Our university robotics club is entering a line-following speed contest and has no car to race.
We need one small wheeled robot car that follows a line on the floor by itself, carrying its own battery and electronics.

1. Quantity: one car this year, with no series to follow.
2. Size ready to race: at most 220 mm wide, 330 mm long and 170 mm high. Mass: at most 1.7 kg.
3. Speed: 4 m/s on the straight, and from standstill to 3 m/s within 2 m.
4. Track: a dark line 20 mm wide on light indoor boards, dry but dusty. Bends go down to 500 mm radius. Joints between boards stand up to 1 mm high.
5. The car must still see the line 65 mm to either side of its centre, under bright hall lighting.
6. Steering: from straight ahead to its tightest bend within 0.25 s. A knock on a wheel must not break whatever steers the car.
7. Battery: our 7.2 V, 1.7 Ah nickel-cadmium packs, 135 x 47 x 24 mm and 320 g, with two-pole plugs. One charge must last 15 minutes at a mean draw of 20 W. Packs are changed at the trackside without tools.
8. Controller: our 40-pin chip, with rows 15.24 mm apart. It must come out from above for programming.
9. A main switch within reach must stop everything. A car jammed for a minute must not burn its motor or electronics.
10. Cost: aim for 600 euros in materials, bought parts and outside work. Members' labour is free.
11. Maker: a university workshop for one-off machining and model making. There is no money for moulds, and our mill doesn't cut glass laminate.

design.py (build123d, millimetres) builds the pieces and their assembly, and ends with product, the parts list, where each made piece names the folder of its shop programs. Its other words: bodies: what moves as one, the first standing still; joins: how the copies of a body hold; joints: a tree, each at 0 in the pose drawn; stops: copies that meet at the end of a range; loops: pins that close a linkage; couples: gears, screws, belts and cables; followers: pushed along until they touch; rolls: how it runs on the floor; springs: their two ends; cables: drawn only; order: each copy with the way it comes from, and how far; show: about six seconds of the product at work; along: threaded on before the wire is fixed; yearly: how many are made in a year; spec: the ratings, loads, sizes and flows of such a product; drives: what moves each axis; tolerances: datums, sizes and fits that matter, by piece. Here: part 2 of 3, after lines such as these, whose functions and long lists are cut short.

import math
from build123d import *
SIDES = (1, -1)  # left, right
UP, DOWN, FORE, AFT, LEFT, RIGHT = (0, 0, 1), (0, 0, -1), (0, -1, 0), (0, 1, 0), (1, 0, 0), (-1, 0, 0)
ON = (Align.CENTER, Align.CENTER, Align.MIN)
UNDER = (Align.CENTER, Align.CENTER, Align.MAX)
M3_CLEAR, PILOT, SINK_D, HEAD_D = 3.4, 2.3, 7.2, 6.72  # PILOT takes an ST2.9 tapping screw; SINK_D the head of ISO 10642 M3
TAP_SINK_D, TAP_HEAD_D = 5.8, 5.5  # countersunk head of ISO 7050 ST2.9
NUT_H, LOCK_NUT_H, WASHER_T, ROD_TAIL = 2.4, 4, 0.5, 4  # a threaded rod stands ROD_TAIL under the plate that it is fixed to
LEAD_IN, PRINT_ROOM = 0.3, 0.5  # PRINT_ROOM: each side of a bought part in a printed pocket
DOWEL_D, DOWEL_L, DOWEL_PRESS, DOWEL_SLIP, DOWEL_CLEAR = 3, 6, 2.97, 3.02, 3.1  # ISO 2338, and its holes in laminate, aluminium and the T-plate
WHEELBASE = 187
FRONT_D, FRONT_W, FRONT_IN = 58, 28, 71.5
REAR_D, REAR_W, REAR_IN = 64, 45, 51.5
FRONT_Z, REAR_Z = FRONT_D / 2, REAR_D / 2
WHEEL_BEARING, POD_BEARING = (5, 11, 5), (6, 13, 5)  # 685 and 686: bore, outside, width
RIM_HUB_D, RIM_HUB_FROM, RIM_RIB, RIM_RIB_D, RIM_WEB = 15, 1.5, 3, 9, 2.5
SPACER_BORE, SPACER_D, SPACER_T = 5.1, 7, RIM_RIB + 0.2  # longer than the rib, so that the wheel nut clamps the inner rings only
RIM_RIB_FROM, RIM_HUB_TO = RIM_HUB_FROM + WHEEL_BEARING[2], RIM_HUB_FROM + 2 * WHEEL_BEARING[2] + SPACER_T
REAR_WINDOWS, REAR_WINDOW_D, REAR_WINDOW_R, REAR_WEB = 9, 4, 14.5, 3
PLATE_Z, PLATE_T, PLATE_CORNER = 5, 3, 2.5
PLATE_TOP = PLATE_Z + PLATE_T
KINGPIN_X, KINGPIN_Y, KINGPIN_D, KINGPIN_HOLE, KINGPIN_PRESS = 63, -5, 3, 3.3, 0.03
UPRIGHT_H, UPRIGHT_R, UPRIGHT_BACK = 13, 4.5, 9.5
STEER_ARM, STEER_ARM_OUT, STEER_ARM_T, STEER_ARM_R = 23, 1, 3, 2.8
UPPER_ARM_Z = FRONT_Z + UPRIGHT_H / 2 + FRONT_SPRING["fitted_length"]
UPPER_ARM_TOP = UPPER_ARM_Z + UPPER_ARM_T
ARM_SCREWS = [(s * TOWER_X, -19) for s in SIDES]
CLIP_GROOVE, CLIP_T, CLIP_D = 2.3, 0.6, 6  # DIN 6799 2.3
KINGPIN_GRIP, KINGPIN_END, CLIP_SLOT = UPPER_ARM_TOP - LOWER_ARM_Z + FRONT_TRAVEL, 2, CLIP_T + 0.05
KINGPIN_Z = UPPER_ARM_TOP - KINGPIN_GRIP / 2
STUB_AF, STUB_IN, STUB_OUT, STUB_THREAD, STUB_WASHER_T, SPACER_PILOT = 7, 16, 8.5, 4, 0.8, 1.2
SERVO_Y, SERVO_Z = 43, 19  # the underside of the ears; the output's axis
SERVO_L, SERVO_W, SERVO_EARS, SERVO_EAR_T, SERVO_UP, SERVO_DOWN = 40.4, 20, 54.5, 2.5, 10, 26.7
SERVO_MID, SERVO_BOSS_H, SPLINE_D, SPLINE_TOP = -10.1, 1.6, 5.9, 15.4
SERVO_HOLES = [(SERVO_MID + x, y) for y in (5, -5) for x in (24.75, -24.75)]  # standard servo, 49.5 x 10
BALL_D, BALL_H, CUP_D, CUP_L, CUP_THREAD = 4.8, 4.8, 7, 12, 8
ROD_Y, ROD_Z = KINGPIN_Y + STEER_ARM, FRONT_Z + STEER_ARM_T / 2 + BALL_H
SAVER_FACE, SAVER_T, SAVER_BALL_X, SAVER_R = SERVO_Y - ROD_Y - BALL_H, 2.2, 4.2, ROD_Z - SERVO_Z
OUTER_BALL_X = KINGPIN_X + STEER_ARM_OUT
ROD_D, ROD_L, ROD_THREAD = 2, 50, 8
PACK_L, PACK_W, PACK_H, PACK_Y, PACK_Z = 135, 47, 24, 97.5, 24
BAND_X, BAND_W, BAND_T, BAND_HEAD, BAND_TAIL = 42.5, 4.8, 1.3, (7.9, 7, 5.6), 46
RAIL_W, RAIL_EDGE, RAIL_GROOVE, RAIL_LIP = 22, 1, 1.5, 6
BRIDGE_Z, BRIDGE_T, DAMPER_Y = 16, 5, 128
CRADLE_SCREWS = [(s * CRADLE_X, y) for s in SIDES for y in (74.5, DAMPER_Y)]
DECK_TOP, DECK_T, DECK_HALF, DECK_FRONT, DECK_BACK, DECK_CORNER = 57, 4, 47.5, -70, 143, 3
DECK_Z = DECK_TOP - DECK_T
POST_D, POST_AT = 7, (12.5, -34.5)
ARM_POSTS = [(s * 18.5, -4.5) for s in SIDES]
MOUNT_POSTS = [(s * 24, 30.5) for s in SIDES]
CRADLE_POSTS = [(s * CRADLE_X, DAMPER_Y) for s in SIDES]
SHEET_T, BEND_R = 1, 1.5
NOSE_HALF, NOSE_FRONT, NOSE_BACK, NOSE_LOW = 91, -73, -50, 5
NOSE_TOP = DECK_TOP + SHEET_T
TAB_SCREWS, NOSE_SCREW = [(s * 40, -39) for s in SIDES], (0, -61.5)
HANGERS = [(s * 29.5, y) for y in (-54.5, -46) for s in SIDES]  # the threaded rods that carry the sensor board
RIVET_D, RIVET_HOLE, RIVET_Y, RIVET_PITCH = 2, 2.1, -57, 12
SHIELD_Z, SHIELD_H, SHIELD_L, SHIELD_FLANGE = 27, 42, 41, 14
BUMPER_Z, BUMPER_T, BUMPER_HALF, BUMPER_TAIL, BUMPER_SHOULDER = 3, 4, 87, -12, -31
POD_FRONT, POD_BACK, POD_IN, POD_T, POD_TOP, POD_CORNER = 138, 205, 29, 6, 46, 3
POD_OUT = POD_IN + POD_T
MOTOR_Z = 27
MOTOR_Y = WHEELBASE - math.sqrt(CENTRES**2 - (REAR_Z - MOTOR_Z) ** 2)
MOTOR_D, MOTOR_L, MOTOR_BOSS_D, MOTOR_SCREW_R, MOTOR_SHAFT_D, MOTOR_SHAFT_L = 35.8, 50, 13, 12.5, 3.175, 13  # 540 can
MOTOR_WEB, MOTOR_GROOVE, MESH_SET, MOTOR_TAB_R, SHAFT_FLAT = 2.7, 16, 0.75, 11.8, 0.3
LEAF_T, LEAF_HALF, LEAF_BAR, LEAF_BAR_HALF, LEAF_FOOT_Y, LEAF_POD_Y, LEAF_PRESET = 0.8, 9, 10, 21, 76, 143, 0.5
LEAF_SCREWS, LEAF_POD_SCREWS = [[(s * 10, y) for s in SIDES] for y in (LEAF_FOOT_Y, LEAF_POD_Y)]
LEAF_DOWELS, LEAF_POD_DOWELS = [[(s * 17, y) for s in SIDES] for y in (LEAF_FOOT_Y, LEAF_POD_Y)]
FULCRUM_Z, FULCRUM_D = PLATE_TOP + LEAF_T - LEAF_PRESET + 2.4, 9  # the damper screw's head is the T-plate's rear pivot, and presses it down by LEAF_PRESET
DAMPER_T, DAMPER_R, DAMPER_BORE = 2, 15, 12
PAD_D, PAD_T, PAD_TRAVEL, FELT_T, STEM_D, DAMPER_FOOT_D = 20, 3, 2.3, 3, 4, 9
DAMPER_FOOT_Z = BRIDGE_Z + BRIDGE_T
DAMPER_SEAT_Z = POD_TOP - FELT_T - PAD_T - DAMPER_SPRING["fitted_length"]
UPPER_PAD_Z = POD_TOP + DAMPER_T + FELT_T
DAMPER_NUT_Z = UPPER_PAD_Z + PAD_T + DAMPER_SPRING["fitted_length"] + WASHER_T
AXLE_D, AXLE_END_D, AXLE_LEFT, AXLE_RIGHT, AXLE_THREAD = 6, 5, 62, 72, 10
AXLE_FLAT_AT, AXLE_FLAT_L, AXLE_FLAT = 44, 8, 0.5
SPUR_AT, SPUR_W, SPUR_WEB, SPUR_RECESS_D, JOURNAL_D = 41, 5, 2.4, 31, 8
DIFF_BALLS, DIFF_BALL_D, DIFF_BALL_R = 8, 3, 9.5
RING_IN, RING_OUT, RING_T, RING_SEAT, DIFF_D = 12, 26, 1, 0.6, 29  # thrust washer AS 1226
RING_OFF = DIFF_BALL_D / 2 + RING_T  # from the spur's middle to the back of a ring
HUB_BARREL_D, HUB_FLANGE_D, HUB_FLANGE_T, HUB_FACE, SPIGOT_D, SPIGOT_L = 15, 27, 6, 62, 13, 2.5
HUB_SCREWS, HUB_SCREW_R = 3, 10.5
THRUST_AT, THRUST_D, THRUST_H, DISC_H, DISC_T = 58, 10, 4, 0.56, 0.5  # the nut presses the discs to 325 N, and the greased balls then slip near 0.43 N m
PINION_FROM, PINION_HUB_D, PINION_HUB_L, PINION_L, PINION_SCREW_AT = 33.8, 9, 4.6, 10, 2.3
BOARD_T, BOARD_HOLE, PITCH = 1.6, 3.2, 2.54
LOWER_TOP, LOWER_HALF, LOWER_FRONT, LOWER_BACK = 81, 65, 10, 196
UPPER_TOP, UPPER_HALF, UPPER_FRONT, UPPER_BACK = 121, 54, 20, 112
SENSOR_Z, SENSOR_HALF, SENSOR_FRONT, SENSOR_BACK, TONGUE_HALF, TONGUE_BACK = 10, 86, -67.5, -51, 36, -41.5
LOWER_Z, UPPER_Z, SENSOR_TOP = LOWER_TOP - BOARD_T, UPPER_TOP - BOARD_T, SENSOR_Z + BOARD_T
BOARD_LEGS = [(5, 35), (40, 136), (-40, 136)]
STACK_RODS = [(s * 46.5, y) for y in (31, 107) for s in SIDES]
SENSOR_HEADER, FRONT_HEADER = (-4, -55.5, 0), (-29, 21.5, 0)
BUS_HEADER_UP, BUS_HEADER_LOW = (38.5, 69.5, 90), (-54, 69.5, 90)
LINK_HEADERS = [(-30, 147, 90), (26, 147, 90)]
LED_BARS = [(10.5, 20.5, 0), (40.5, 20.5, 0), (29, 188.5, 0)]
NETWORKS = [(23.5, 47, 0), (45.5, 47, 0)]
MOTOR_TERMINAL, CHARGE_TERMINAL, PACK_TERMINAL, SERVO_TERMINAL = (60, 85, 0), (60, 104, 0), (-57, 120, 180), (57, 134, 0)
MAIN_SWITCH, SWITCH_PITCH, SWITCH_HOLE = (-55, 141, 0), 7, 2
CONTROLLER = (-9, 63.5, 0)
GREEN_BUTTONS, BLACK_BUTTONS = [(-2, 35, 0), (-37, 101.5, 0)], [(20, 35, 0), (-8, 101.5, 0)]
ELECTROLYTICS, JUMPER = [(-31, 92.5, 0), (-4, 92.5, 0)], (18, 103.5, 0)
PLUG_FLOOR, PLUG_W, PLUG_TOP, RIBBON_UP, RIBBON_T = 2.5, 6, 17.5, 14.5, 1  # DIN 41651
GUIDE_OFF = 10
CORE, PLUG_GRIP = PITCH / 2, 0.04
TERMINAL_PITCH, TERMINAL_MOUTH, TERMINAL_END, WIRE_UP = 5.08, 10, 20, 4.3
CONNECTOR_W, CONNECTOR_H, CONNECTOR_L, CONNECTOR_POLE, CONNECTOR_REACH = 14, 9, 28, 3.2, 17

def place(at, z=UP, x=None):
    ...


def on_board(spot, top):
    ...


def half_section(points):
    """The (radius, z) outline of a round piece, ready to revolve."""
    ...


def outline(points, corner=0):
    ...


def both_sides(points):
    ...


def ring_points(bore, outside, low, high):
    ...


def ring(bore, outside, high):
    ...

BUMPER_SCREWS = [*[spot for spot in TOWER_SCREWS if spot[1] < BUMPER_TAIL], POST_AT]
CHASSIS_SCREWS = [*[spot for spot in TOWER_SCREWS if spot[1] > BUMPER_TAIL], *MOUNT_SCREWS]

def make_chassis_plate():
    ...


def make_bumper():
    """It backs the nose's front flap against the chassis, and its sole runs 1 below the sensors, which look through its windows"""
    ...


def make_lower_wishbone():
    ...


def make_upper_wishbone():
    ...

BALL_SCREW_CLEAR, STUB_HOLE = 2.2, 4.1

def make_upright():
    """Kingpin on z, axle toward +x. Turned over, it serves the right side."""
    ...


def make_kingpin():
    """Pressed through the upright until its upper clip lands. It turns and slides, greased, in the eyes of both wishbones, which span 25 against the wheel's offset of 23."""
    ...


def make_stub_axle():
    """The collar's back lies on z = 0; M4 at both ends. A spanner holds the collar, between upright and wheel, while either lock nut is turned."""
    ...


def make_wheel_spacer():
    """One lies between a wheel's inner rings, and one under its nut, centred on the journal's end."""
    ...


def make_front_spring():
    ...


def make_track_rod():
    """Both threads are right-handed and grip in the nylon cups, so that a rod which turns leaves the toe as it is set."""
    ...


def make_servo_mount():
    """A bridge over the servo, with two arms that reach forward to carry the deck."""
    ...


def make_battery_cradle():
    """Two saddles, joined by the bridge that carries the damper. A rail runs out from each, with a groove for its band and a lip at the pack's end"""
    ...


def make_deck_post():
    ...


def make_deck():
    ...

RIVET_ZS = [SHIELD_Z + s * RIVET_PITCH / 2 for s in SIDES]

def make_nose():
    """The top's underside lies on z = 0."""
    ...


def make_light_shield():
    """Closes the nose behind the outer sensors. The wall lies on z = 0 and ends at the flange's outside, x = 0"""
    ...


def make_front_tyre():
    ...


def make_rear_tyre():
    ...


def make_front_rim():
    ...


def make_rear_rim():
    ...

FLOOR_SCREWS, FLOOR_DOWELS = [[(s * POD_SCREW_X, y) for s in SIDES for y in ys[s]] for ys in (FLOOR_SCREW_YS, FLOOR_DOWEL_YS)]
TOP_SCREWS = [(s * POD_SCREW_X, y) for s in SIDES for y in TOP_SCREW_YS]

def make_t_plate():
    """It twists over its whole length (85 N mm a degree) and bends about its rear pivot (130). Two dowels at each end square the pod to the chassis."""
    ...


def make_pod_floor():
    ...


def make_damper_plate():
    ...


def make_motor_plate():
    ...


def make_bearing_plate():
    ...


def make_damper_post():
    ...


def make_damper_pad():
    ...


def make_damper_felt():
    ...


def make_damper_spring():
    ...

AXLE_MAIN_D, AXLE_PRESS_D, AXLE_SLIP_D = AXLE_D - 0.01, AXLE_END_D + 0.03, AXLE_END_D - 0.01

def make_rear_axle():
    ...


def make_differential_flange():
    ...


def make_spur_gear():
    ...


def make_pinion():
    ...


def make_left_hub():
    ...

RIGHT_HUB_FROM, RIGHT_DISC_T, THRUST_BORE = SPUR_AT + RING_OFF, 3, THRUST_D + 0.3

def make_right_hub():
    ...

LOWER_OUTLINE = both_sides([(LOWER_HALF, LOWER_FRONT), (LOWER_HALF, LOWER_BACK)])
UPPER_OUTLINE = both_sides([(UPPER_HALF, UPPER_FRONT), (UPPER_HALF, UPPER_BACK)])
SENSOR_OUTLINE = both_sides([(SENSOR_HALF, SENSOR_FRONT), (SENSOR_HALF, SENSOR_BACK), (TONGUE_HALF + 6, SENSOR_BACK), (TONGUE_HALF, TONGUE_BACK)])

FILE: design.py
def board(points, holes):
    with BuildPart() as part:
        extrude(outline(points), BOARD_T)
        with Locations(*holes):
            Hole(BOARD_HOLE / 2)
    return part.part


def make_lower_board():
    with BuildPart() as lower:
        add(board(LOWER_OUTLINE, BOARD_LEGS + STACK_RODS))
        with Locations(MAIN_SWITCH[:2]):
            with GridLocations(0, SWITCH_PITCH, 1, 2):
                Hole(SWITCH_HOLE / 2)
    return lower.part


def make_upper_board():
    return board(UPPER_OUTLINE, STACK_RODS)


def make_sensor_board():
    return board(SENSOR_OUTLINE, HANGERS)


# ---------------------------------------------------------------- bought: fasteners and bearings


def cross_recess(d):
    with BuildSketch() as cross:
        Rectangle(d, d / 4.5)
        Rectangle(d / 4.5, d)
    return cross.sketch


def pan_screw(d, length, point=0.12):
    head, high = {2: (4, 1.6), 2.9: (5.5, 2.4), 3: (5.6, 2.4)}[d]
    with BuildPart() as screw:
        revolve(half_section([(0, -length), (d * (0.5 - min(point, 0.4)), -length), (d / 2, point * d - length), (d / 2, 0), (head / 2, 0), (head / 2, 0.45 * high), (0.42 * head, 0.8 * high), (0.29 * head, high), (0, high)]))
        extrude(Pos(0, 0, high) * cross_recess(d), -0.55 * high, mode=Mode.SUBTRACT)
    return screw.part


def sunk_tapping_screw(length):
    """ISO 7050 ST2.9; the head's top lies on z = 0."""
    with BuildPart() as screw:
        revolve(half_section([(0, -length), (0.4, -length), (1.45, 2 - length), (1.45, 1.45 - TAP_HEAD_D / 2), (TAP_HEAD_D / 2, 0), (0, 0)]))
        extrude(cross_recess(2.9), -1.1, mode=Mode.SUBTRACT)
    return screw.part


def hexagon(across_flats):
    with BuildSketch() as sketch:
        RegularPolygon(across_flats / 2, 6, major_radius=False)
    return sketch.sketch


def sunk_screw(length):
    with BuildPart() as screw:
        revolve(half_section([(0, -length), (1.2, -length), (1.5, 0.3 - length), (1.5, 1.5 - HEAD_D / 2), (HEAD_D / 2, 0), (0, 0)]))
        extrude(hexagon(2), -1.3, mode=Mode.SUBTRACT)
    return screw.part


def threaded_rod(length):
    with BuildPart() as rod:
        revolve(half_section([(0, -length), (1.15, -length), (1.5, 0.35 - length), (1.5, 0), (0, 0)]))
    return rod.part


def set_screw(length):
    with BuildPart() as screw:
        add(threaded_rod(length))
        extrude(hexagon(1.5), -0.39 * length, mode=Mode.SUBTRACT)
    return screw.part


def nut(d, across_flats, high, overall=0):
    flat, bevel = across_flats / 2, across_flats * 0.06
    with BuildPart() as part:
        extrude(hexagon(across_flats), high)
        revolve(half_section([(0, 0), (flat, 0), (1.16 * flat, bevel), (1.16 * flat, high - bevel), (flat, high), (0, high)]), mode=Mode.INTERSECT)
        if overall:  # the collar that holds the nylon ring
            revolve(half_section([(0, high), (0.94 * flat, high), (0.94 * flat, overall - 0.4), (0.8 * flat, overall), (0, overall)]))
        Hole(d / 2)
    return part.part


def make_dowel():
    with BuildPart() as dowel:
        Cylinder(DOWEL_D / 2, DOWEL_L, align=ON)
        chamfer(dowel.edges().filter_by(GeomType.CIRCLE), LEAD_IN)
    return dowel.part


def make_e_clip():
    with BuildPart() as clip:
        with BuildSketch():
            Circle(CLIP_D / 2)
            Circle(CLIP_GROOVE / 2, mode=Mode.SUBTRACT)
            Rectangle(CLIP_D, 0.84 * CLIP_GROOVE, align=(Align.MIN, Align.CENTER), mode=Mode.SUBTRACT)
        extrude(amount=CLIP_T)
    return clip.part


def make_rivet():
    with BuildPart() as rivet:
        head = [(1.75, 0), (1.5, 0.6), (0.9, 1.05), (0, 1.2)]
        revolve(half_section([(RIVET_D / 2, 0), *head, *[(r, -2 * SHEET_T - z) for r, z in reversed(head)], (RIVET_D / 2, -2 * SHEET_T)]))
    return rivet.part


def bearing_rings(bore, outside, wide):
    split = bore + 0.32 * (outside - bore)
    with BuildPart() as outer:
        revolve(half_section([(0.42 * outside, 0), (outside / 2, 0), (outside / 2, wide), (0.42 * outside, wide), (0.42 * outside, wide - 0.3), (split / 2 + 0.05, wide - 0.3), (split / 2 + 0.05, 0.3), (0.42 * outside, 0.3)]))
    return ring(bore, split, wide), outer.part


def make_ball():
    with BuildPart() as ball:
        Sphere(DIFF_BALL_D / 2)
    return ball.part


def make_disc_spring():
    """DIN 2093 A 10, drawn as it is pressed."""
    with BuildPart() as disc:
        revolve(half_section([(2.6, DISC_H - DISC_T), (5, 0), (5, DISC_T), (2.6, DISC_H)]))
    return disc.part


# ---------------------------------------------------------------- bought: drives and supply


def make_servo_case():
    with BuildPart() as case:
        with Locations((SERVO_MID, 0, -SERVO_DOWN)):
            Box(SERVO_L, SERVO_W, SERVO_UP + SERVO_DOWN, align=ON)
        fillet(case.edges().filter_by(Axis.Z), 1)
        with BuildSketch(Plane.XY.offset(5), Plane.XY.offset(-17.5)):  # seams of lid and floor
            with Locations((SERVO_MID, 0)):
                Rectangle(SERVO_L + 1, SERVO_W + 1)
                RectangleRounded(SERVO_L - 0.5, SERVO_W - 0.5, 0.8, mode=Mode.SUBTRACT)
        extrude(amount=0.25, mode=Mode.SUBTRACT)
        with BuildSketch():
            with Locations((SERVO_MID, 0)):
                RectangleRounded(SERVO_EARS, SERVO_W, 1.6)
            with Locations(*SERVO_HOLES):
                Circle(2.2, mode=Mode.SUBTRACT)
        extrude(amount=SERVO_EAR_T)
        with Locations((0, 0, SERVO_UP)):
            Cylinder(6.5, SERVO_BOSS_H, align=ON)
            with Locations((-8, 0)):
                Cylinder(5, SERVO_BOSS_H, align=ON)
        with Locations((0, 0, SERVO_UP + SERVO_BOSS_H)):
            Cylinder(SPLINE_D / 2 + 0.05, 6, align=UNDER, mode=Mode.SUBTRACT)
    return case.part


def make_servo_output():
    with BuildPart() as output:
        with Locations((0, 0, SPLINE_TOP)):
            Cylinder(SPLINE_D / 2, SPLINE_TOP - SERVO_UP - SERVO_BOSS_H + 6, align=UNDER)
            with PolarLocations(SPLINE_D / 2, 25):
                Box(0.6, 0.3, 3.4, align=UNDER, mode=Mode.SUBTRACT)
            Cylinder(1.5, 4.8, align=UNDER, mode=Mode.SUBTRACT)
    return output.part


SAVER_FOOT, SAVER_SPLIT, SAVER_D, SAVER_NECK, SAVER_LUG = 12, 14, 11, 8, 3


def make_saver_hub():
    with BuildPart() as hub:
        revolve(half_section([(SPLINE_D / 2, SAVER_FOOT), (SAVER_D / 2, SAVER_FOOT), (SAVER_D / 2, SAVER_SPLIT), (SAVER_NECK / 2, SAVER_SPLIT), (SAVER_NECK / 2, SAVER_FACE), (1.6, SAVER_FACE), (1.6, SPLINE_TOP), (SPLINE_D / 2, SPLINE_TOP)]))
        with Locations((0, 0, SPLINE_TOP)):
            with PolarLocations(SPLINE_D / 2, 25):
                Box(0.56, 0.28, 3.3, align=UNDER)
        with Locations((0, -SAVER_D / 2, SAVER_FOOT)):
            Box(SAVER_LUG, 2, SAVER_SPLIT - SAVER_FOOT, align=ON)
    return hub.part


def make_saver_arm():
    with BuildPart() as arm:
        with BuildSketch(Plane.XY.offset(SAVER_FACE - SAVER_T)):
            add(outline(both_sides([(4, 0), (SAVER_BALL_X + 2, SAVER_R)])))
            with Locations((0, SAVER_R)):
                SlotCenterToCenter(2 * SAVER_BALL_X, 5.5)
            with Locations(*[(s * SAVER_BALL_X, SAVER_R) for s in SIDES]):
                Circle(BALL_SCREW_CLEAR / 2, mode=Mode.SUBTRACT)
        extrude(amount=SAVER_T)
        with Locations((0, 0, SAVER_SPLIT)):
            Cylinder(SAVER_D / 2, SAVER_FACE - SAVER_SPLIT, align=ON)
            with Locations((0, -SAVER_D / 2)):
                Box(SAVER_LUG, 2, SAVER_SPLIT - SAVER_FOOT, align=ON)
        Hole(SAVER_NECK / 2 + 0.03)
    return arm.part


def make_saver_spring():
    """Its two ends pinch the lugs of hub and arm together; a knock on a wheel spreads it."""
    with BuildPart() as spring:
        revolve(half_section(ring_points(SAVER_D, SAVER_D + 1.6, SAVER_FOOT, SAVER_FACE - SAVER_T - 0.1)))
        with Locations((0, -SAVER_D / 2, SAVER_FOOT)):
            Box(SAVER_LUG, 4, SAVER_FACE, align=ON, mode=Mode.SUBTRACT)
    return spring.part


def make_link_ball():
    """The ball's centre is the origin; an M2 screw enters its foot from below."""
    with BuildPart() as ball:
        Sphere(BALL_D / 2)
        Cylinder(1.5, BALL_H, align=UNDER)
        extrude(Pos(0, 0, -BALL_H) * hexagon(4), 1.6)
        with Locations((0, 0, -BALL_H)):
            Cylinder(1, 5, align=ON, mode=Mode.SUBTRACT)
    return ball.part


def make_link_cup():
    """Open toward -z; the rod screws in from +x."""
    with BuildPart() as cup:
        Sphere(CUP_D / 2)
        with Locations(place((1.5, 0, 0), LEFT)):
            Cylinder(2.3, CUP_L - 1.5, align=ON)
        with Locations(place((CUP_L, 0, 0), LEFT)):
            Cylinder(2.9, 1.8, align=UNDER)
            Cylinder(ROD_D / 2, CUP_THREAD, align=UNDER, mode=Mode.SUBTRACT)
        Sphere(BALL_D / 2 + 0.03, mode=Mode.SUBTRACT)
        with Locations((0, 0, -1.3)):
            Cylinder(CUP_D / 2, CUP_D, align=UNDER, mode=Mode.SUBTRACT)
    return cup.part


def make_motor():
    with BuildPart() as motor:
        Cylinder(MOTOR_D / 2, MOTOR_L - 7, align=UNDER)
        fillet(motor.faces().sort_by(Axis.Z)[-1].edges(), 0.9)
        Cylinder(MOTOR_D / 2 - 0.5, MOTOR_L, align=UNDER)
        Cylinder(MOTOR_BOSS_D / 2, 4.5, align=ON)
        Cylinder(MOTOR_SHAFT_D / 2 + 0.02, 20, mode=Mode.SUBTRACT)
        with Locations((0, 0, -MOTOR_L)):
            Cylinder(MOTOR_BOSS_D / 2, 3, align=UNDER)
            with Locations(*[(s * MOTOR_TAB_R, 0) for s in SIDES]):
                Box(0.4, 3.6, 6, align=UNDER)
        with Locations(*[(s * MOTOR_SCREW_R, 0) for s in SIDES]):
            Cylinder(1.5, 3.5, align=UNDER, mode=Mode.SUBTRACT)
        with Locations(*[(0, s * MOTOR_D / 2, -12) for s in SIDES]):
            Box(12.5, 4, 12, mode=Mode.SUBTRACT)  # cooling windows
    return motor.part


def make_motor_shaft():
    with BuildPart() as shaft:
        with Locations((0, 0, MOTOR_SHAFT_L)):
            Cylinder(MOTOR_SHAFT_D / 2, MOTOR_SHAFT_L + 9.9, align=UNDER)
            with Locations((MOTOR_SHAFT_D / 2 - SHAFT_FLAT, 0)):
                Box(2, 4, 8, align=(Align.MIN, Align.CENTER, Align.MAX), mode=Mode.SUBTRACT)
    return shaft.part


def make_battery():
    with BuildPart() as pack:
        with BuildSketch(Plane.YZ):
            SlotOverall(PACK_W, PACK_H)
        extrude(amount=PACK_L / 2, both=True)
        fillet(pack.faces().filter_by(Axis.X).edges(), 4)
    return pack.part


def make_battery_band():
    """Drawn tight round the pack and the groove in the cradle's rail; its head and tail point forward."""
    big, front = PACK_H / 2, PACK_Y - PACK_W / 2
    pack, rail = Vector(PACK_W / 2 - big, PACK_Z), Vector(RAIL_W / 2 - RAIL_EDGE, PLATE_TOP + RAIL_GROOVE + RAIL_EDGE)  # the centres of the rounds that it lies on
    reach = pack - rail
    normal = reach.normalized().rotate(Axis.Z, -math.degrees(math.acos((RAIL_EDGE - big) / reach.length)))
    with BuildPart() as band:
        with BuildSketch(Plane.YZ.shift_origin((0, PACK_Y, 0))):
            for out, mode in ((BAND_T, Mode.ADD), (0, Mode.SUBTRACT)):
                top, low = pack + Vector(0, big + out), rail - Vector(0, RAIL_EDGE + out)
                on_pack, on_rail = pack + normal * (big + out), rail + normal * (RAIL_EDGE + out)
                with BuildLine():
                    Line((0, top.Y), top)
                    ThreePointArc(top, pack + Vector(big + out, 0), on_pack)
                    Line(on_pack, on_rail)
                    RadiusArc(on_rail, low, RAIL_EDGE + out)
                    Line(low, (0, low.Y))
                    mirror(about=Plane.YZ)
                make_face(mode=mode)
        extrude(amount=BAND_W / 2, both=True)
        with Locations((0, front - BAND_T / 2, PACK_Z - 1)):
            Box(*BAND_HEAD, align=(Align.CENTER, Align.MAX, Align.CENTER))
            Box(BAND_W, front - BAND_TAIL, BAND_T, align=(Align.CENTER, Align.MAX, Align.CENTER))
    return band.part


def connector_poles(at):
    with BuildSketch(Plane.YZ.offset(at)) as poles:
        with Locations(*[(s * CONNECTOR_POLE, 0) for s in SIDES]):
            Circle(2.3)
    return poles.sketch


def make_connector_shell():
    """The large two-pole model-car connector, its mouth at x = 0 and its wires toward -x."""
    back = (Align.MAX, Align.CENTER, Align.CENTER)
    with BuildPart() as shell:
        Box(CONNECTOR_L, CONNECTOR_W, CONNECTOR_H, align=back)
        chamfer(shell.edges().filter_by(Axis.X), 0.8)
        Box(11, CONNECTOR_W - 2, CONNECTOR_H - 2, align=back, mode=Mode.SUBTRACT)
        with Locations((-4, 0, CONNECTOR_H / 2)):  # the catch
            Box(2.5, 4, 1.2, align=ON)
        with Locations(*[(-CONNECTOR_L, 0, s * CONNECTOR_H / 2) for s in SIDES]):
            Box(28, 1.2, 2, mode=Mode.SUBTRACT)
        extrude(connector_poles(-CONNECTOR_L), 6, mode=Mode.SUBTRACT)
    return shell.part


def make_connector_plug():
    ahead = (Align.MIN, Align.CENTER, Align.CENTER)
    with BuildPart() as plug:
        Box(CONNECTOR_REACH, CONNECTOR_W, CONNECTOR_H, align=ahead)
        chamfer(plug.edges().filter_by(Axis.X), 0.8)
        with Locations((-10.5, 0)):
            Box(10.5, CONNECTOR_W - 2, CONNECTOR_H - 2, align=ahead)
        with Locations((4, 0, CONNECTOR_H / 2)):  # the latch
            Box(2, 5, 1.5, align=ON)
            with Locations((-2, 0, 1.5)):
                Box(20, 5, 1, align=ON)
        extrude(connector_poles(CONNECTOR_REACH), -6, mode=Mode.SUBTRACT)
    return plug.part


# ---------------------------------------------------------------- bought: parts on the boards, standing on z = 0


def plug_length(ways):
    return ways / 2 * PITCH + 4.6


def ribbon_header(ways, latches):
    length = plug_length(ways)
    with BuildPart() as header:
        Box(length + 3, 9, 9.5, align=ON)
        if latches:
            with BuildSketch(Plane.XZ):
                add(outline([(length / 2, 0), (length / 2 + 8, 0), (length / 2 + 8, 16), (length / 2 + 5, 16), (length / 2 + 5, 9.5), (length / 2, 9.5)]))
                mirror(about=Plane.YZ)
            extrude(amount=4.5, both=True)
            with BuildSketch(Plane.XZ):
                add(outline([(length / 2 + 0.3, 9), (length / 2 + 6.5, 9), (length / 2 + 6.5, 17), (length / 2 + 5, 28), (length / 2 + 2, 28), (length / 2 + 0.3, 22)]))
                mirror(about=Plane.YZ)
            extrude(amount=2.7, both=True)
        with Locations((0, 0, PLUG_FLOOR)):
            Box(length, PLUG_W - PLUG_GRIP, 8, align=ON, mode=Mode.SUBTRACT)
            Box(4.5, 5, 8, align=(Align.CENTER, Align.MIN, Align.MIN), mode=Mode.SUBTRACT)  # keyway
    return header.part


def ribbon_section(ways):
    edges = [(k - ways / 2) * CORE for k in range(1, ways + 1)]
    with BuildSketch() as cores:
        with BuildLine():
            for s in SIDES:
                for a, b in zip(edges, edges[1:]):
                    ThreePointArc((a, s * 0.4), ((a + b) / 2, s * RIBBON_T / 2), (b, s * 0.4))
            for x in (edges[0], edges[-1]):
                Line((x, -0.4), (x, 0.4))
        make_face()
    return cores.face()


def ribbon_plug(ways):
    with BuildPart() as plug:
        with Locations((0, 0, PLUG_FLOOR)):
            Box(plug_length(ways), PLUG_W, PLUG_TOP - PLUG_FLOOR, align=ON)
            Box(3.8, PLUG_W / 2 + 0.9, 6.5, align=(Align.CENTER, Align.MIN, Align.MIN))  # key
        chamfer(plug.faces().sort_by(Axis.Z)[-1].edges(), 0.6)
        with BuildSketch(Plane((0, 0, RIBBON_UP), LEFT, AFT)):
            add(ribbon_section(ways))
            with Locations(((1 - ways) * CORE / 2, 0)):
                Circle(RIBBON_T / 2 + 0.02)
        extrude(amount=PLUG_W, both=True, mode=Mode.SUBTRACT)
    return plug.part


def free_course(points):
    """It runs straight through the plug at each end."""
    points = [Vector(p) for p in points]
    with BuildLine() as line:
        Line(points[:2])
        Spline(*points[1:-1], tangents=[points[1] - points[0], points[-1] - points[-2]])
        Line(points[-2:])
    return line.wire()


def bent_course(y, corners, radii):
    """It runs across the car, through corners given as x and z."""
    with BuildLine() as line:
        FilletPolyline(*[(x, y, z) for x, z in corners], radius=radii)
    return line.wire()


def beside(course, across):
    return Pos(Vector(across) * GUIDE_OFF) * course


def ribbon(ways, course, across, guide=None):
    """Where a ribbon drifts sideways or leans, its width points to a guide beside it."""
    with BuildPart() as part:
        for path, rail in zip(course.order_edges(), guide.order_edges()) if guide else [(course, None)]:
            sweep(Plane(path @ 0, across, path % 0) * ribbon_section(ways), path, binormal=rail, clean=False)
    return part.part


LOWER_RIBBON_Z, UPPER_RIBBON_Z, SENSOR_RIBBON_Z, PLUG_HALF = LOWER_TOP + RIBBON_UP, UPPER_TOP + RIBBON_UP, SENSOR_TOP + RIBBON_UP, PLUG_W / 2
SENSOR_RIBBON = free_course([(FRONT_HEADER[0], FRONT_HEADER[1] + PLUG_HALF, LOWER_RIBBON_Z), (FRONT_HEADER[0], FRONT_HEADER[1] - 4, LOWER_RIBBON_Z), (-25, 0, 94), (-18, -24, 89), (-11.5, -45, 81), (-9, -53.5, 69), (-7.5, -50, 56),
                             (-5, -46.5, 42), (-4, -46.5, 31), (SENSOR_HEADER[0], SENSOR_HEADER[1] + 4, SENSOR_RIBBON_Z), (SENSOR_HEADER[0], SENSOR_HEADER[1] - PLUG_HALF, SENSOR_RIBBON_Z)])
BUS_RIBBON = bent_course(BUS_HEADER_UP[1], [(BUS_HEADER_UP[0] - PLUG_HALF, UPPER_RIBBON_Z), (46.5, UPPER_RIBBON_Z), (61, 123), (61, 92.5), (-10, 92.5), (-35, LOWER_RIBBON_Z), (BUS_HEADER_LOW[0] - PLUG_HALF, LOWER_RIBBON_Z)], [10, 22, 20, 60, 60])
LINK_Y, LINK_ARCH = LINK_HEADERS[0][1], [(-19, -1, 105, 15), (1, -4, 116, 42), (17, -1, 108, 15)]  # x, bow in y, z and forward lean
LINK_ENDS = [[(x + way * d, LINK_Y, LOWER_RIBBON_Z) for d in (-PLUG_HALF, PLUG_HALF + 0.5)] for (x, _, _), way in zip(LINK_HEADERS, SIDES)]
LINK_RIBBON, LINK_GUIDE = [free_course([*[(x, y + off, z) for x, y, z in LINK_ENDS[0]],
                                        *[(x, LINK_Y + bow + off * math.cos(math.radians(lean)), z + off * math.sin(math.radians(lean))) for x, bow, z, lean in LINK_ARCH],
                                        *[(x, y + off, z) for x, y, z in reversed(LINK_ENDS[1])]]) for off in (0, GUIDE_OFF)]

BAR_L, BAR_W, BAR_H, BAR_LENS = 25.4, 10.1, 8, 1


def bar_legs(wide=0.5):
    with BuildPart() as legs:
        with Locations((0, 0, 1.2)):
            with GridLocations(PITCH, NARROW_ROWS, 10, 2):
                Box(wide, wide, 4.2, align=UNDER)
    return legs.part


def make_led_bar_socket():
    with BuildPart() as socket:
        add(dip_socket(20, NARROW_ROWS, 1))
        add(Pos(0, 0, SOCKET_H) * bar_legs(0.5 - PLUG_GRIP), mode=Mode.SUBTRACT)
    return socket.part


def led_bar_case(legs):
    with BuildPart() as case:
        Box(BAR_L, BAR_W, BAR_H - BAR_LENS, align=ON)
        Box(BAR_L - 6, BAR_W, 1.2, align=ON, mode=Mode.SUBTRACT)
        if legs:
            add(bar_legs())
    return case.part


def make_led_bar_lens():
    with BuildPart() as lens:
        with Locations((0, 0, BAR_H)):
            Box(BAR_L, BAR_W, BAR_LENS, align=UNDER)
            with GridLocations(PITCH, 0, 10, 1):
                Box(1.7, 5, 0.2, align=UNDER, mode=Mode.SUBTRACT)
    return lens.part


def dip_socket(pins, rows, tiers):
    length = pins / 2 * PITCH
    with BuildPart() as socket:
        Box(length, rows + 2.5, tiers * SOCKET_H, align=ON)
        with Locations(*[(0, s * (rows / 2 + 1.25), k * SOCKET_H) for s in SIDES for k in range(tiers)]):
            Box(length, 1.2, 1.2, align=ON, mode=Mode.SUBTRACT)
    return socket.part


def dip_leads(pins, rows):
    """Both rows of legs with the lead frame that joins them inside the body."""
    with BuildPart() as leads:
        with GridLocations(PITCH, rows, pins // 2, 2):
            Box(1.4, 0.3, DIP_LEAD_UP, align=ON)
        with Locations((0, 0, DIP_LEAD_UP)):
            with GridLocations(PITCH, 0, pins // 2, 1):
                Box(1.4, rows, 0.3, align=UNDER)
            Box((pins / 2 - 1) * PITCH, 2, 0.3, align=UNDER)
    return leads.part


def dip_body(pins, rows):
    with BuildPart() as body:
        with Locations((0, 0, 0.4)):
            Box(pins / 2 * PITCH + 0.8, rows - 1.3, 3.8, align=ON)
        chamfer(body.faces().sort_by(Axis.Z)[-1].edges(), 0.4)
        with Locations((-pins / 4 * PITCH - 0.4, 0, 3.4)):
            Cylinder(1.3, 1, align=ON, mode=Mode.SUBTRACT)  # the notch at pin 1
        add(dip_leads(pins, rows), mode=Mode.SUBTRACT)
    return body.part


SOCKET_H, DIP_LEAD_UP, WIDE_ROWS, NARROW_ROWS = 4.2, 2.8, 6 * PITCH, 3 * PITCH


def make_button():
    with BuildPart() as button:
        with BuildSketch():
            RectangleRounded(9, 9, 2)
        extrude(amount=5.5)
        Cylinder(4, 13, align=ON)
        fillet(button.faces().sort_by(Axis.Z)[-1].edges(), 0.6)
        with Locations(*[(0, s * 4.5, 1.5) for s in SIDES]):
            Box(1.6, 0.8, 3, align=ON, mode=Mode.SUBTRACT)
    return button.part


def make_electrolytic():
    with BuildPart() as can:
        revolve(half_section([(0, 0), (2.5, 0), (2.5, 1.2), (2.2, 1.7), (2.5, 2.2), (2.5, 10.1), (2.1, 10.5), (1.6, 10.5), (1.6, 10.3), (0, 10.3)]))
    return can.part


def jumper_pins(count, wide=0.64):
    with BuildPart() as pins:
        with Locations(*[((k - 1) * PITCH, 0, PITCH) for k in range(count)]):
            Box(wide, wide, 6, align=ON)
    return pins.part


def make_jumper_header():
    with BuildPart() as header:
        Box(3 * PITCH, PITCH, PITCH, align=ON)
        add(jumper_pins(3))
    return header.part


def make_jumper():
    with BuildPart() as jumper:
        with Locations((-PITCH / 2, 0, PITCH)):
            Box(5, 2.5, 6.5, align=ON)
        add(jumper_pins(2, 0.64 - PLUG_GRIP), mode=Mode.SUBTRACT)
    return jumper.part


def terminal_header(poles):
    """Its pins stand on the origin, its mouth faces +x."""
    with BuildPart() as header:
        with Locations((TERMINAL_MOUTH, 0)):
            Box(TERMINAL_MOUTH + 2, poles * TERMINAL_PITCH + 2, 8.6, align=(Align.MAX, Align.CENTER, Align.MIN))
        with Locations((TERMINAL_MOUTH, 0, 1)):
            Box(8, poles * TERMINAL_PITCH - PLUG_GRIP, 6.4, align=(Align.MAX, Align.CENTER, Align.MIN), mode=Mode.SUBTRACT)
    return header.part


def terminal_plug(poles):
    with BuildPart() as plug:
        with BuildSketch(Plane.XZ):
            add(outline([(TERMINAL_MOUTH - 7.8, 1), (TERMINAL_MOUTH, 1), (TERMINAL_MOUTH, 0), (TERMINAL_END, 0), (TERMINAL_END, 10), (TERMINAL_END - 1.5, 14), (TERMINAL_MOUTH + 1, 14), (TERMINAL_MOUTH, 11), (TERMINAL_MOUTH, 7.4), (TERMINAL_MOUTH - 7.8, 7.4)]))
        extrude(amount=poles * TERMINAL_PITCH / 2, both=True)
        for k in range(poles):
            y = (k - (poles - 1) / 2) * TERMINAL_PITCH
            with Locations((TERMINAL_END, y, WIRE_UP)):
                Box(6, 3.6, 4, align=(Align.MAX, Align.CENTER, Align.CENTER), mode=Mode.SUBTRACT)
            with Locations((TERMINAL_MOUTH + 4.8, y, 14)):  # the clamping screw's head
                Cylinder(1.9, 1.5, align=UNDER, mode=Mode.SUBTRACT)
                Box(3.6, 0.6, 2.2, align=UNDER, mode=Mode.SUBTRACT)
    return plug.part


def make_main_switch():
    """A rocker switch of the 21 x 15 size. Its nylon case stands on four feet, and its rocker is drawn pressed to on."""
    with BuildPart() as switch:
        with GridLocations(10, 16, 2, 2):
            Box(2, 2, 1, align=ON)
        with Locations((0, 0, 1)):
            Box(12.8, 18.8, 11, align=ON)
        with Locations((0, 0, 12)):
            Box(15, 21, 2, align=ON)
        with BuildSketch(Plane.YZ):
            add(outline([(-7.5, 14), (7.5, 14), (7, 15), (0, 15.5), (-6.5, 18)]))
        extrude(amount=5, both=True)
    return switch.part


# ---------------------------------------------------------------- where things stand

SERVO = place((0, SERVO_Y, SERVO_Z), FORE)
MESH_ANGLE = math.degrees(math.atan2(REAR_Z - MOTOR_Z, WHEELBASE - MOTOR_Y))
MOTOR = place((-POD_IN, MOTOR_Y, MOTOR_Z), RIGHT, UP)
ROTOR = MOTOR * Rot(0, 0, -MESH_ANGLE)
PACK_CONNECTOR = Location(Plane((-72.5, 51, 110.5), (0.24, 0.85, 0.46), Vector(0.24, 0.85, 0.46).cross(Vector(-0.5, 0.6, -0.85))))
CHARGE_CONNECTOR = Location((87, 99, PACK_Z + PACK_H / 2 + CONNECTOR_H / 2 + 2), (0, 0, -12))


def front_axle(s, x):
    return place((s * x, 0, FRONT_Z), (s, 0, 0))


def rear_axle(s, x):
    return place((s * x, WHEELBASE, REAR_Z), (s, 0, 0), UP)


def upright(s):
    return place((s * KINGPIN_X, KINGPIN_Y, FRONT_Z), (0, 0, s), (s, 0, 0))


def inner_ball(s):
    return place((s * SAVER_BALL_X, ROD_Y, ROD_Z), FORE, (s, 0, 0))


def outer_ball(s):
    return place((s * OUTER_BALL_X, ROD_Y, ROD_Z), UP, (-s, 0, 0))


def at_height(spots, z, way=UP):
    return [place((x, y, z), way) for x, y in spots]


def ring_of(middle, radius, count):
    return [middle * Rot(0, 0, 360 * k / count) * Pos(radius, 0, 0) for k in range(count)]


SPUR = rear_axle(-1, SPUR_AT) * Rot(0, 0, -90 - MESH_ANGLE)
POD_SIDE = lambda x: place((x, 0, 0), LEFT)
DISCS_AT = THRUST_AT + THRUST_H
SUNK_Z, TAP_SUNK = PLATE_Z + (SINK_D - HEAD_D) / 2, (TAP_SINK_D - TAP_HEAD_D) / 2
HANGER_TOPS = [(x, y, NOSE_TOP if y < NOSE_BACK else DECK_TOP) for x, y in HANGERS]

if __name__ == "__main__":
    m3_nut, m3_washer, m3x6, m3x8 = nut(3, 5.5, NUT_H), ring(3.2, 7, WASHER_T), pan_screw(3, 6), pan_screw(3, 8)
    m3_lock_nut, m4_lock_nut = nut(3, 5.5, NUT_H, LOCK_NUT_H), nut(4, 7, 3.2, 5)
    sunk_10, sunk_13, pan_tapping = sunk_tapping_screw(9.5), sunk_tapping_screw(13), pan_screw(2.9, 9.5, 0.8)
    wheel_inner, wheel_outer = bearing_rings(*WHEEL_BEARING)
    pod_inner, pod_outer = bearing_rings(*POD_BEARING)
    wheel_seats = [front_axle(s, FRONT_IN + z) for s in SIDES for z in (RIM_HUB_FROM, RIM_HUB_TO - WHEEL_BEARING[2])]
    hub_seats = [rear_axle(-1, RIGHT_HUB_FROM + k * WHEEL_BEARING[2]) for k in range(2)]
    pod_seats = [rear_axle(s, POD_OUT - POD_BEARING[2]) for s in SIDES]
    link_balls = [ball(s) for ball in (inner_ball, outer_ball) for s in SIDES]
    servo_ears = [SERVO * Pos(x, y, SERVO_EAR_T) for x, y in SERVO_HOLES]
    motor_screws = [MOTOR * Pos(s * MOTOR_SCREW_R, 0, MOTOR_WEB) for s in SIDES]
    wheel_screws = [at for s in SIDES for at in ring_of(rear_axle(s, HUB_FACE + REAR_WEB), HUB_SCREW_R, HUB_SCREWS)]
    headers_16 = [on_board(SENSOR_HEADER, SENSOR_TOP), on_board(FRONT_HEADER, LOWER_TOP)]
    headers_34 = [on_board(BUS_HEADER_LOW, LOWER_TOP), on_board(BUS_HEADER_UP, UPPER_TOP)]
    headers_20 = [on_board(spot, LOWER_TOP) for spot in LINK_HEADERS]
    led_bars = [on_board(spot, LOWER_TOP + lift) for spot, lift in zip(LED_BARS, (0, 0, SOCKET_H))]
    terminals = [on_board(spot, LOWER_TOP) for spot in (MOTOR_TERMINAL, CHARGE_TERMINAL, PACK_TERMINAL)]
    assembly = Compound(children=[
        Pos(0, 0, PLATE_Z) * make_chassis_plate(),  # Chassis plate-1
        Pos(0, 0, PLATE_TOP) * make_lower_wishbone(),  # Lower wishbone-1
        Pos(0, 0, UPPER_ARM_Z) * make_upper_wishbone(),  # Upper wishbone-1
        Pos(0, 0, PLATE_TOP) * make_servo_mount(),  # Servo mount-1
        Pos(0, 0, PLATE_TOP) * make_battery_cradle(),  # Battery cradle-1
        Pos(*POST_AT, PLATE_TOP) * make_deck_post(),  # Deck post-1
        Pos(0, 0, BUMPER_Z) * make_bumper(),  # Bumper-1

        *[at * sunk_13 for at in at_height(BUMPER_SCREWS, BUMPER_Z + TAP_SUNK, DOWN) + at_height(CHASSIS_SCREWS, PLATE_Z + TAP_SUNK, DOWN)],  # Chassis screw
        *[at * sunk_10 for at in at_height(CRADLE_SCREWS, PLATE_Z + TAP_SUNK, DOWN)],  # Cradle screw
        *[at * pan_tapping for at in at_height(ARM_SCREWS, UPPER_ARM_TOP)],  # Wishbone screw
        *[upright(s) * make_upright() for s in SIDES],  # Upright
        *[Pos(s * KINGPIN_X, KINGPIN_Y, KINGPIN_Z) * make_kingpin() for s in SIDES],  # Kingpin
        *[place((s * KINGPIN_X, KINGPIN_Y, KINGPIN_Z + end * KINGPIN_GRIP / 2), (0, 0, end), AFT) * make_e_clip() for s in SIDES for end in SIDES],  # E-clip
        *[Pos(s * KINGPIN_X, KINGPIN_Y, FRONT_Z + UPRIGHT_H / 2) * make_front_spring() for s in SIDES],  # Front spring
        *[front_axle(s, KINGPIN_X + UPRIGHT_R) * make_stub_axle() for s in SIDES],  # Stub axle
        *[front_axle(s, KINGPIN_X - UPRIGHT_R - STUB_WASHER_T) * ring(4.3, 9, STUB_WASHER_T) for s in SIDES],  # Stub washer
        *[front_axle(s, KINGPIN_X - UPRIGHT_R - STUB_WASHER_T) * Rot(180, 0, 0) * m4_lock_nut for s in SIDES],  # Stub nut
        *[front_axle(s, FRONT_IN) * make_front_rim() for s in SIDES],  # Front rim
        *[front_axle(s, FRONT_IN) * make_front_tyre() for s in SIDES],  # Front tyre
        *[at * wheel_inner for at in wheel_seats + hub_seats],  # Wheel bearing inner
        *[at * wheel_outer for at in wheel_seats + hub_seats],  # Wheel bearing outer
        *[front_axle(s, FRONT_IN + z) * make_wheel_spacer() for s in SIDES for z in (RIM_RIB_FROM, RIM_HUB_TO)],  # Wheel spacer
        *[front_axle(s, FRONT_IN + RIM_HUB_TO + SPACER_T) * m4_lock_nut for s in SIDES],  # Wheel nut
        SERVO * make_servo_case(),  # Steering servo-1
        SERVO * make_servo_output(),  # Servo output-1
        *[at * m3_washer for at in servo_ears],  # Servo washer
        *[at * Pos(0, 0, WASHER_T) * pan_tapping for at in servo_ears],  # Servo screw
        SERVO * make_saver_hub(),  # Saver hub-1
        SERVO * make_saver_arm(),  # Saver arm-1
        SERVO * make_saver_spring(),  # Saver spring-1
        SERVO * Pos(0, 0, SAVER_FACE) * ring(3.2, 9, 0.8),  # Saver washer-1
        SERVO * Pos(0, 0, SAVER_FACE + 0.8) * pan_screw(3, 10),  # Saver screw, thread lock-1
        *[at * make_link_ball() for at in link_balls],  # Link ball
        *[at * make_link_cup() for at in link_balls],  # Link cup
        *[at * Pos(0, 0, -BALL_H - grip) * Rot(180, 0, 0) * pan_screw(2, 6) for at, grip in zip(link_balls, 2 * [SAVER_T] + 2 * [STEER_ARM_T])],  # Ball screw, thread lock
        *[place((s * (SAVER_BALL_X + OUTER_BALL_X) / 2, ROD_Y, ROD_Z), (s, 0, 0)) * make_track_rod() for s in SIDES],  # Track rod
        Pos(0, PACK_Y, PACK_Z) * make_battery(),  # Battery-1
        *[Pos(s * BAND_X, 0, 0) * make_battery_band() for s in SIDES],  # Battery band
        PACK_CONNECTOR * make_connector_shell(),  # Connector shell-1
        PACK_CONNECTOR * make_connector_plug(),  # Connector plug-1
        CHARGE_CONNECTOR * make_connector_shell(),  # Connector shell-2
        Pos(0, 0, PLATE_TOP) * make_t_plate(),  # T-plate-1
        *[at * sunk_screw(6) for at in at_height(LEAF_SCREWS + LEAF_POD_SCREWS, SUNK_Z, DOWN)],  # T-plate screw, thread lock
        *[at * m3_nut for at in at_height(LEAF_SCREWS + LEAF_POD_SCREWS, PLATE_TOP + LEAF_T)],  # T-plate nut
        *[at * make_dowel() for at in at_height(LEAF_DOWELS + LEAF_POD_DOWELS + FLOOR_DOWELS, PLATE_Z)],  # Dowel
        Pos(0, 0, PLATE_Z) * make_pod_floor(),  # Pod floor-1
        POD_SIDE(-POD_OUT) * make_motor_plate(),  # Motor plate-1
        POD_SIDE(POD_IN) * make_bearing_plate(),  # Bearing plate-1
        Pos(0, 0, POD_TOP) * make_damper_plate(),  # Damper plate-1
        *[at * sunk_screw(8) for at in at_height(FLOOR_SCREWS, SUNK_Z, DOWN)],  # Pod floor screw, thread lock
        *[at * m3x8 for at in at_height(TOP_SCREWS, POD_TOP + DAMPER_T)],  # Pod top screw, thread lock
        *[at * pod_inner for at in pod_seats],  # Axle bearing inner
        *[at * pod_outer for at in pod_seats],  # Axle bearing outer
        MOTOR * make_motor(),  # Drive motor-1
        ROTOR * make_motor_shaft(),  # Motor shaft-1
        *[at * m3_washer for at in motor_screws],  # Motor washer
        *[at * Pos(0, 0, WASHER_T) * m3x6 for at in motor_screws],  # Motor screw, thread lock
        ROTOR * Pos(0, 0, PINION_FROM - POD_IN) * make_pinion(),  # Pinion-1
        ROTOR * place((MOTOR_SHAFT_D / 2 - SHAFT_FLAT + 3, 0, PINION_FROM + PINION_SCREW_AT - POD_IN), LEFT) * set_screw(3),  # Pinion set screw, thread lock-1
        rear_axle(-1, 0) * make_rear_axle(),  # Rear axle-1
        rear_axle(-1, 0) * make_differential_flange(),  # Differential flange-1
        *[rear_axle(-1, x) * ring(RING_IN, RING_OUT, RING_T) for x in (SPUR_AT - RING_OFF, SPUR_AT + RING_OFF - RING_T)],  # Differential ring
        SPUR * make_spur_gear(),  # Spur gear-1
        *[at * make_ball() for at in ring_of(SPUR, DIFF_BALL_R, DIFF_BALLS)],  # Differential ball
        rear_axle(-1, 0) * make_right_hub(),  # Right hub-1
        rear_axle(-1, THRUST_AT) * ring(5.2, THRUST_D, THRUST_H - 1.2),  # Thrust bearing seat-1
        rear_axle(-1, DISCS_AT - 1.2) * ring(AXLE_END_D, THRUST_D - 0.2, 1.2),  # Thrust bearing washer-1
        rear_axle(-1, DISCS_AT) * make_disc_spring(),  # Disc spring-1
        rear_axle(-1, DISCS_AT + 2 * DISC_H) * Rot(180, 0, 0) * make_disc_spring(),  # Disc spring-2
        rear_axle(-1, DISCS_AT + 2 * DISC_H) * ring(5.3, 10, 1),  # Differential washer-1
        rear_axle(-1, DISCS_AT + 2 * DISC_H + 1) * nut(5, 8, 4.7, 6.2),  # Differential nut-1
        rear_axle(1, 0) * make_left_hub(),  # Left hub-1
        Pos(AXLE_FLAT_AT, WHEELBASE, REAR_Z + AXLE_MAIN_D / 2 - AXLE_FLAT + 5) * set_screw(5),  # Hub set screw, thread lock-1
        *[rear_axle(s, REAR_IN) * make_rear_rim() for s in SIDES],  # Rear rim
        *[rear_axle(s, REAR_IN) * make_rear_tyre() for s in SIDES],  # Rear tyre
        *[at * m3_washer for at in wheel_screws],  # Wheel wave washer
        *[at * Pos(0, 0, WASHER_T) * m3x8 for at in wheel_screws],  # Wheel screw
        Pos(0, DAMPER_Y, DAMPER_FOOT_Z) * make_damper_post(),  # Damper post-1
        place((0, DAMPER_Y, FULCRUM_Z), DOWN) * pan_screw(3, 16),  # Damper screw, thread lock-1
        *[Pos(0, DAMPER_Y, z) * make_damper_spring() for z in (DAMPER_SEAT_Z, UPPER_PAD_Z + PAD_T)],  # Damper spring
        *[Pos(0, DAMPER_Y, z) * make_damper_pad() for z in (POD_TOP - FELT_T - PAD_T, UPPER_PAD_Z)],  # Damper pad
        *[Pos(0, DAMPER_Y, z) * make_damper_felt() for z in (POD_TOP - FELT_T, POD_TOP + DAMPER_T)],  # Damper felt
        Pos(0, DAMPER_Y, DAMPER_NUT_Z - WASHER_T) * m3_washer,  # Damper washer-1
        Pos(0, DAMPER_Y, DAMPER_NUT_Z) * m3_lock_nut,  # Damper nut-1
        Pos(0, 0, DECK_Z) * make_deck(),  # Deck-1
        *[at * sunk_tapping_screw(25) for at in at_height(ARM_POSTS, DECK_TOP - TAP_SUNK)],  # Long deck screw
        *[at * sunk_13 for at in at_height([*MOUNT_POSTS, *CRADLE_POSTS, POST_AT], DECK_TOP - TAP_SUNK)],  # Deck screw
        Pos(0, 0, DECK_TOP) * make_nose(),  # Nose-1
        *[place((s * (NOSE_HALF - SHEET_T), NOSE_BACK, SHIELD_Z), AFT, (s, 0, 0)) * make_light_shield() for s in SIDES],  # Light shield
        *[place((s * NOSE_HALF, RIVET_Y, z), (s, 0, 0)) * make_rivet() for s in SIDES for z in RIVET_ZS],  # Rivet
        *[at * pan_screw(3, 16) for at in at_height(TAB_SCREWS, DECK_Z, DOWN)],  # Tab screw
        place((*NOSE_SCREW, DECK_Z), DOWN) * pan_screw(3, 12),  # Nose screw-1
        *[at * m3_nut for at in at_height([*TAB_SCREWS, NOSE_SCREW], NOSE_TOP)],  # Nose nut
        Pos(0, 0, SENSOR_Z) * make_sensor_board(),  # Sensor board-1
        *[at * threaded_rod(65) for at in at_height(HANGERS, SENSOR_Z - ROD_TAIL, DOWN)],  # Hanger rod
        *[at * Rot(0, 0, 30) * m3_nut for at in at_height(HANGERS, SENSOR_TOP) + at_height(HANGERS, DECK_Z - NUT_H) + [Pos(top) for top in HANGER_TOPS] + at_height(HANGERS, SENSOR_Z - NUT_H)],  # Hanger nut
        *[at * threaded_rod(55) for at in at_height(BOARD_LEGS, DECK_Z - ROD_TAIL, DOWN)],  # Leg rod
        *[at * m3_nut for z in (DECK_TOP, LOWER_Z - NUT_H, LOWER_TOP, DECK_Z - NUT_H) for at in at_height(BOARD_LEGS, z)],  # Leg nut
        Pos(0, 0, LOWER_Z) * make_lower_board(),  # Lower board-1
        *[at * threaded_rod(55) for at in at_height(STACK_RODS, LOWER_Z - ROD_TAIL, DOWN)],  # Stack rod
        *[at * m3_nut for z in (LOWER_TOP, LOWER_Z - NUT_H) for at in at_height(STACK_RODS, z)],  # Stack nut
        *[at * m3_lock_nut for at in at_height(STACK_RODS, UPPER_Z - LOCK_NUT_H)],  # Stack lock nut
        Pos(0, 0, UPPER_Z) * make_upper_board(),  # Upper board-1
        *[at * ribbon_header(16, False) for at in headers_16],  # Sensor header
        *[at * ribbon_plug(16) for at in headers_16],  # Sensor plug
        ribbon(16, SENSOR_RIBBON, LEFT, beside(SENSOR_RIBBON, LEFT)),  # Sensor ribbon cable-1
        *[at * ribbon_header(34, True) for at in headers_34],  # Bus header
        *[at * ribbon_plug(34) for at in headers_34],  # Bus plug
        ribbon(34, BUS_RIBBON, AFT),  # Bus ribbon cable-1
        *[at * ribbon_header(20, False) for at in headers_20],  # Link header
        *[at * ribbon_plug(20) for at in headers_20],  # Link plug
        ribbon(20, LINK_RIBBON, AFT, LINK_GUIDE),  # Link ribbon cable-1
        on_board(LED_BARS[2], LOWER_TOP) * make_led_bar_socket(),  # LED bar socket-1
        *[at * led_bar_case(False) for at in led_bars[:2]],  # LED bar
        led_bars[2] * led_bar_case(True),  # Rear LED bar-1
        *[at * make_led_bar_lens() for at in led_bars],  # LED bar lens
        *[on_board(spot, LOWER_TOP) * dip_socket(16, NARROW_ROWS, 1) for spot in NETWORKS],  # Network socket
        *[on_board(spot, LOWER_TOP + SOCKET_H) * dip_body(16, NARROW_ROWS) for spot in NETWORKS],  # Resistor network
        *[on_board(spot, LOWER_TOP + SOCKET_H) * dip_leads(16, NARROW_ROWS) for spot in NETWORKS],  # Network legs
        *[at * terminal_header(2) for at in terminals],  # Power terminal
        *[at * terminal_plug(2) for at in terminals],  # Power plug
        on_board(SERVO_TERMINAL, LOWER_TOP) * terminal_header(3),  # Servo terminal-1
        on_board(SERVO_TERMINAL, LOWER_TOP) * terminal_plug(3),  # Servo plug-1
        on_board(MAIN_SWITCH, LOWER_TOP) * make_main_switch(),  # Main switch-1
        on_board(CONTROLLER, UPPER_TOP) * dip_socket(40, WIDE_ROWS, 2),  # Controller socket-1
        on_board(CONTROLLER, UPPER_TOP + 2 * SOCKET_H) * dip_body(40, WIDE_ROWS),  # Controller-1
        on_board(CONTROLLER, UPPER_TOP + 2 * SOCKET_H) * dip_leads(40, WIDE_ROWS),  # Controller legs-1
        *[on_board(spot, UPPER_TOP) * make_button() for spot in GREEN_BUTTONS],  # Green button
        *[on_board(spot, UPPER_TOP) * make_button() for spot in BLACK_BUTTONS],  # Black button
        *[on_board(spot, UPPER_TOP) * make_electrolytic() for spot in ELECTROLYTICS],  # Electrolytic capacitor
        on_board(JUMPER, UPPER_TOP) * make_jumper_header(),  # Jumper header-1
        on_board(JUMPER, UPPER_TOP) * make_jumper(),  # Jumper-1
    ])


# ---------------------------------------------------------------- the product


def made(folder, material, finish, **more):
    return {"folder": folder, "material": material, "finish": finish, **more}


def bought(name, material, finish, grams, **more):
    return {"bought": name, "material": material, "finish": finish, "grams": grams, **more}


def thread(male, d, pitch, start, end):
    return {"male": male, "d": d, "pitch": pitch, "from": list(start), "to": list(end)}


def sunk_tapping(length):
    return bought(f"countersunk tapping screw ISO 7050 ST2.9 x {length}", "steel", "zinc steel", round(0.2 + 0.035 * length, 2), threads=[thread(True, 2.9, -1.1, (0, 0, -1.3), (0, 0, -length))])


def held(datum, seat, band):
    return {"general": "ISO 2768-mK", "datums": [list(datum)], "features": [{"at": list(seat), "size": band}]}


def copies(name, *numbers):
    return [f"{name}-{n}" for n in numbers]


def first(name, count, after=0):
    return copies(name, *range(after + 1, after + count + 1))


def put(names, way=None, travel=40, **more):
    step = {"put": [names] if isinstance(names, str) else names, **more}
    return {**step, "from": list(way), "travel": travel} if way else step


def group(name, *steps):
    return {"group": name, "steps": list(steps)}


def hinge(name, on, moves, at, axis, **more):
    return {"name": name, "type": "hinge", "on": on, "moves": moves, "at": list(at), "axis": list(axis), **more}


def stop_at(where, at, way):
    """A point of a cable and its heading, given in the coordinates of the part that it enters."""
    point = (where * Pos(at)).position
    return ["frame", list(point), list((where * Pos(Vector(at) + Vector(way))).position - point)]


def lead(d, colour, *points):
    """A wire from its first to its last point; the plain points between take the heading of their neighbours."""
    spot = lambda p: Vector(p[1] if isinstance(p, list) else p)
    through = [p if isinstance(p, list) else ["frame", list(p), list((spot(points[k + 1]) - spot(points[k - 1])).normalized())] for k, p in enumerate(points)]
    return {"d": d, "finish": colour, "through": through}


def first_core(ways, course, guide, step=5):
    through = []
    for path, rail in zip(course.order_edges(), guide.order_edges()):
        count = math.ceil(path.length / step)
        for t in [k / count for k in range(bool(through), count + 1)]:
            way, across = path % t, rail @ t - path @ t
            side = (across - way * way.dot(across)).normalized()
            through.append(["frame", list(path @ t + side * (1 - ways) * CORE / 2), list(way)])
    return {"d": RIBBON_T, "finish": "#7a1828 plastic", "through": through}


def terminal(spot, pole, way):
    return stop_at(on_board(spot, LOWER_TOP), (TERMINAL_END - 4, pole * TERMINAL_PITCH, WIRE_UP), (way, 0, 0))


ACETAL, LAMINATE, ALUMINIUM, STAINLESS = "acetal (POM)", "phenolic laminate", "aluminium 6061-T6", "stainless steel 303"
AXLE_STEEL, STRONG_ALUMINIUM = "alloy steel 42CrMo4", "aluminium 7075-T6"
BLACK, WHITE, GREEN, TAN, MILKY, CREAM = "#202022 plastic", "#ecebe4 plastic", "#62b283 plastic", "#a58e4e plastic", "#c9cbc8 plastic", "#d6d3bc plastic"
RED_WIRE, BLACK_WIRE, POWER_WIRE_D, SERVO_WIRE_D = "#c81e1e plastic", "black rubber", 3.4, 1.2
SERVO_NAME = "hobby servo standard 40 g with potentiometer, plastic gears, 0.4 N m"
MOTOR_NAME = "brushed DC motor 540 with suppression capacitors and flat on the shaft, 12 V winding run at 7.2 V, 9000 rpm, 0.03 N m"
SAVER_NAME, LINK_NAME, THRUST_NAME = "servo saver with C-spring, 25-tooth spline", "ball link M2 with 4.8 ball nut", "thrust ball bearing F5-10M, 5 x 10 x 4"
BAR_NAME, NETWORK_NAME, CHIP_NAME = "ten-segment LED bar DC-10EWA, red, pins as HDSP-4830", "resistor network DIP-16, 8 x 470 ohm, in socket", "microcontroller PIC16F877A DIP-40 in stacked socket"
CONNECTOR_NAME, BUTTON_NAME = "two-pole model-car battery connector, 15 A", "round push button for circuit boards, 9 x 9, 100 mA"
NAMED_SIDES = [(1, "left", 1), (2, "right", -1)]

pieces = {
    "Chassis plate": made("chassis_plate", LAMINATE, BLACK),
    "Lower wishbone": made("lower_wishbone", "PA12", BLACK),
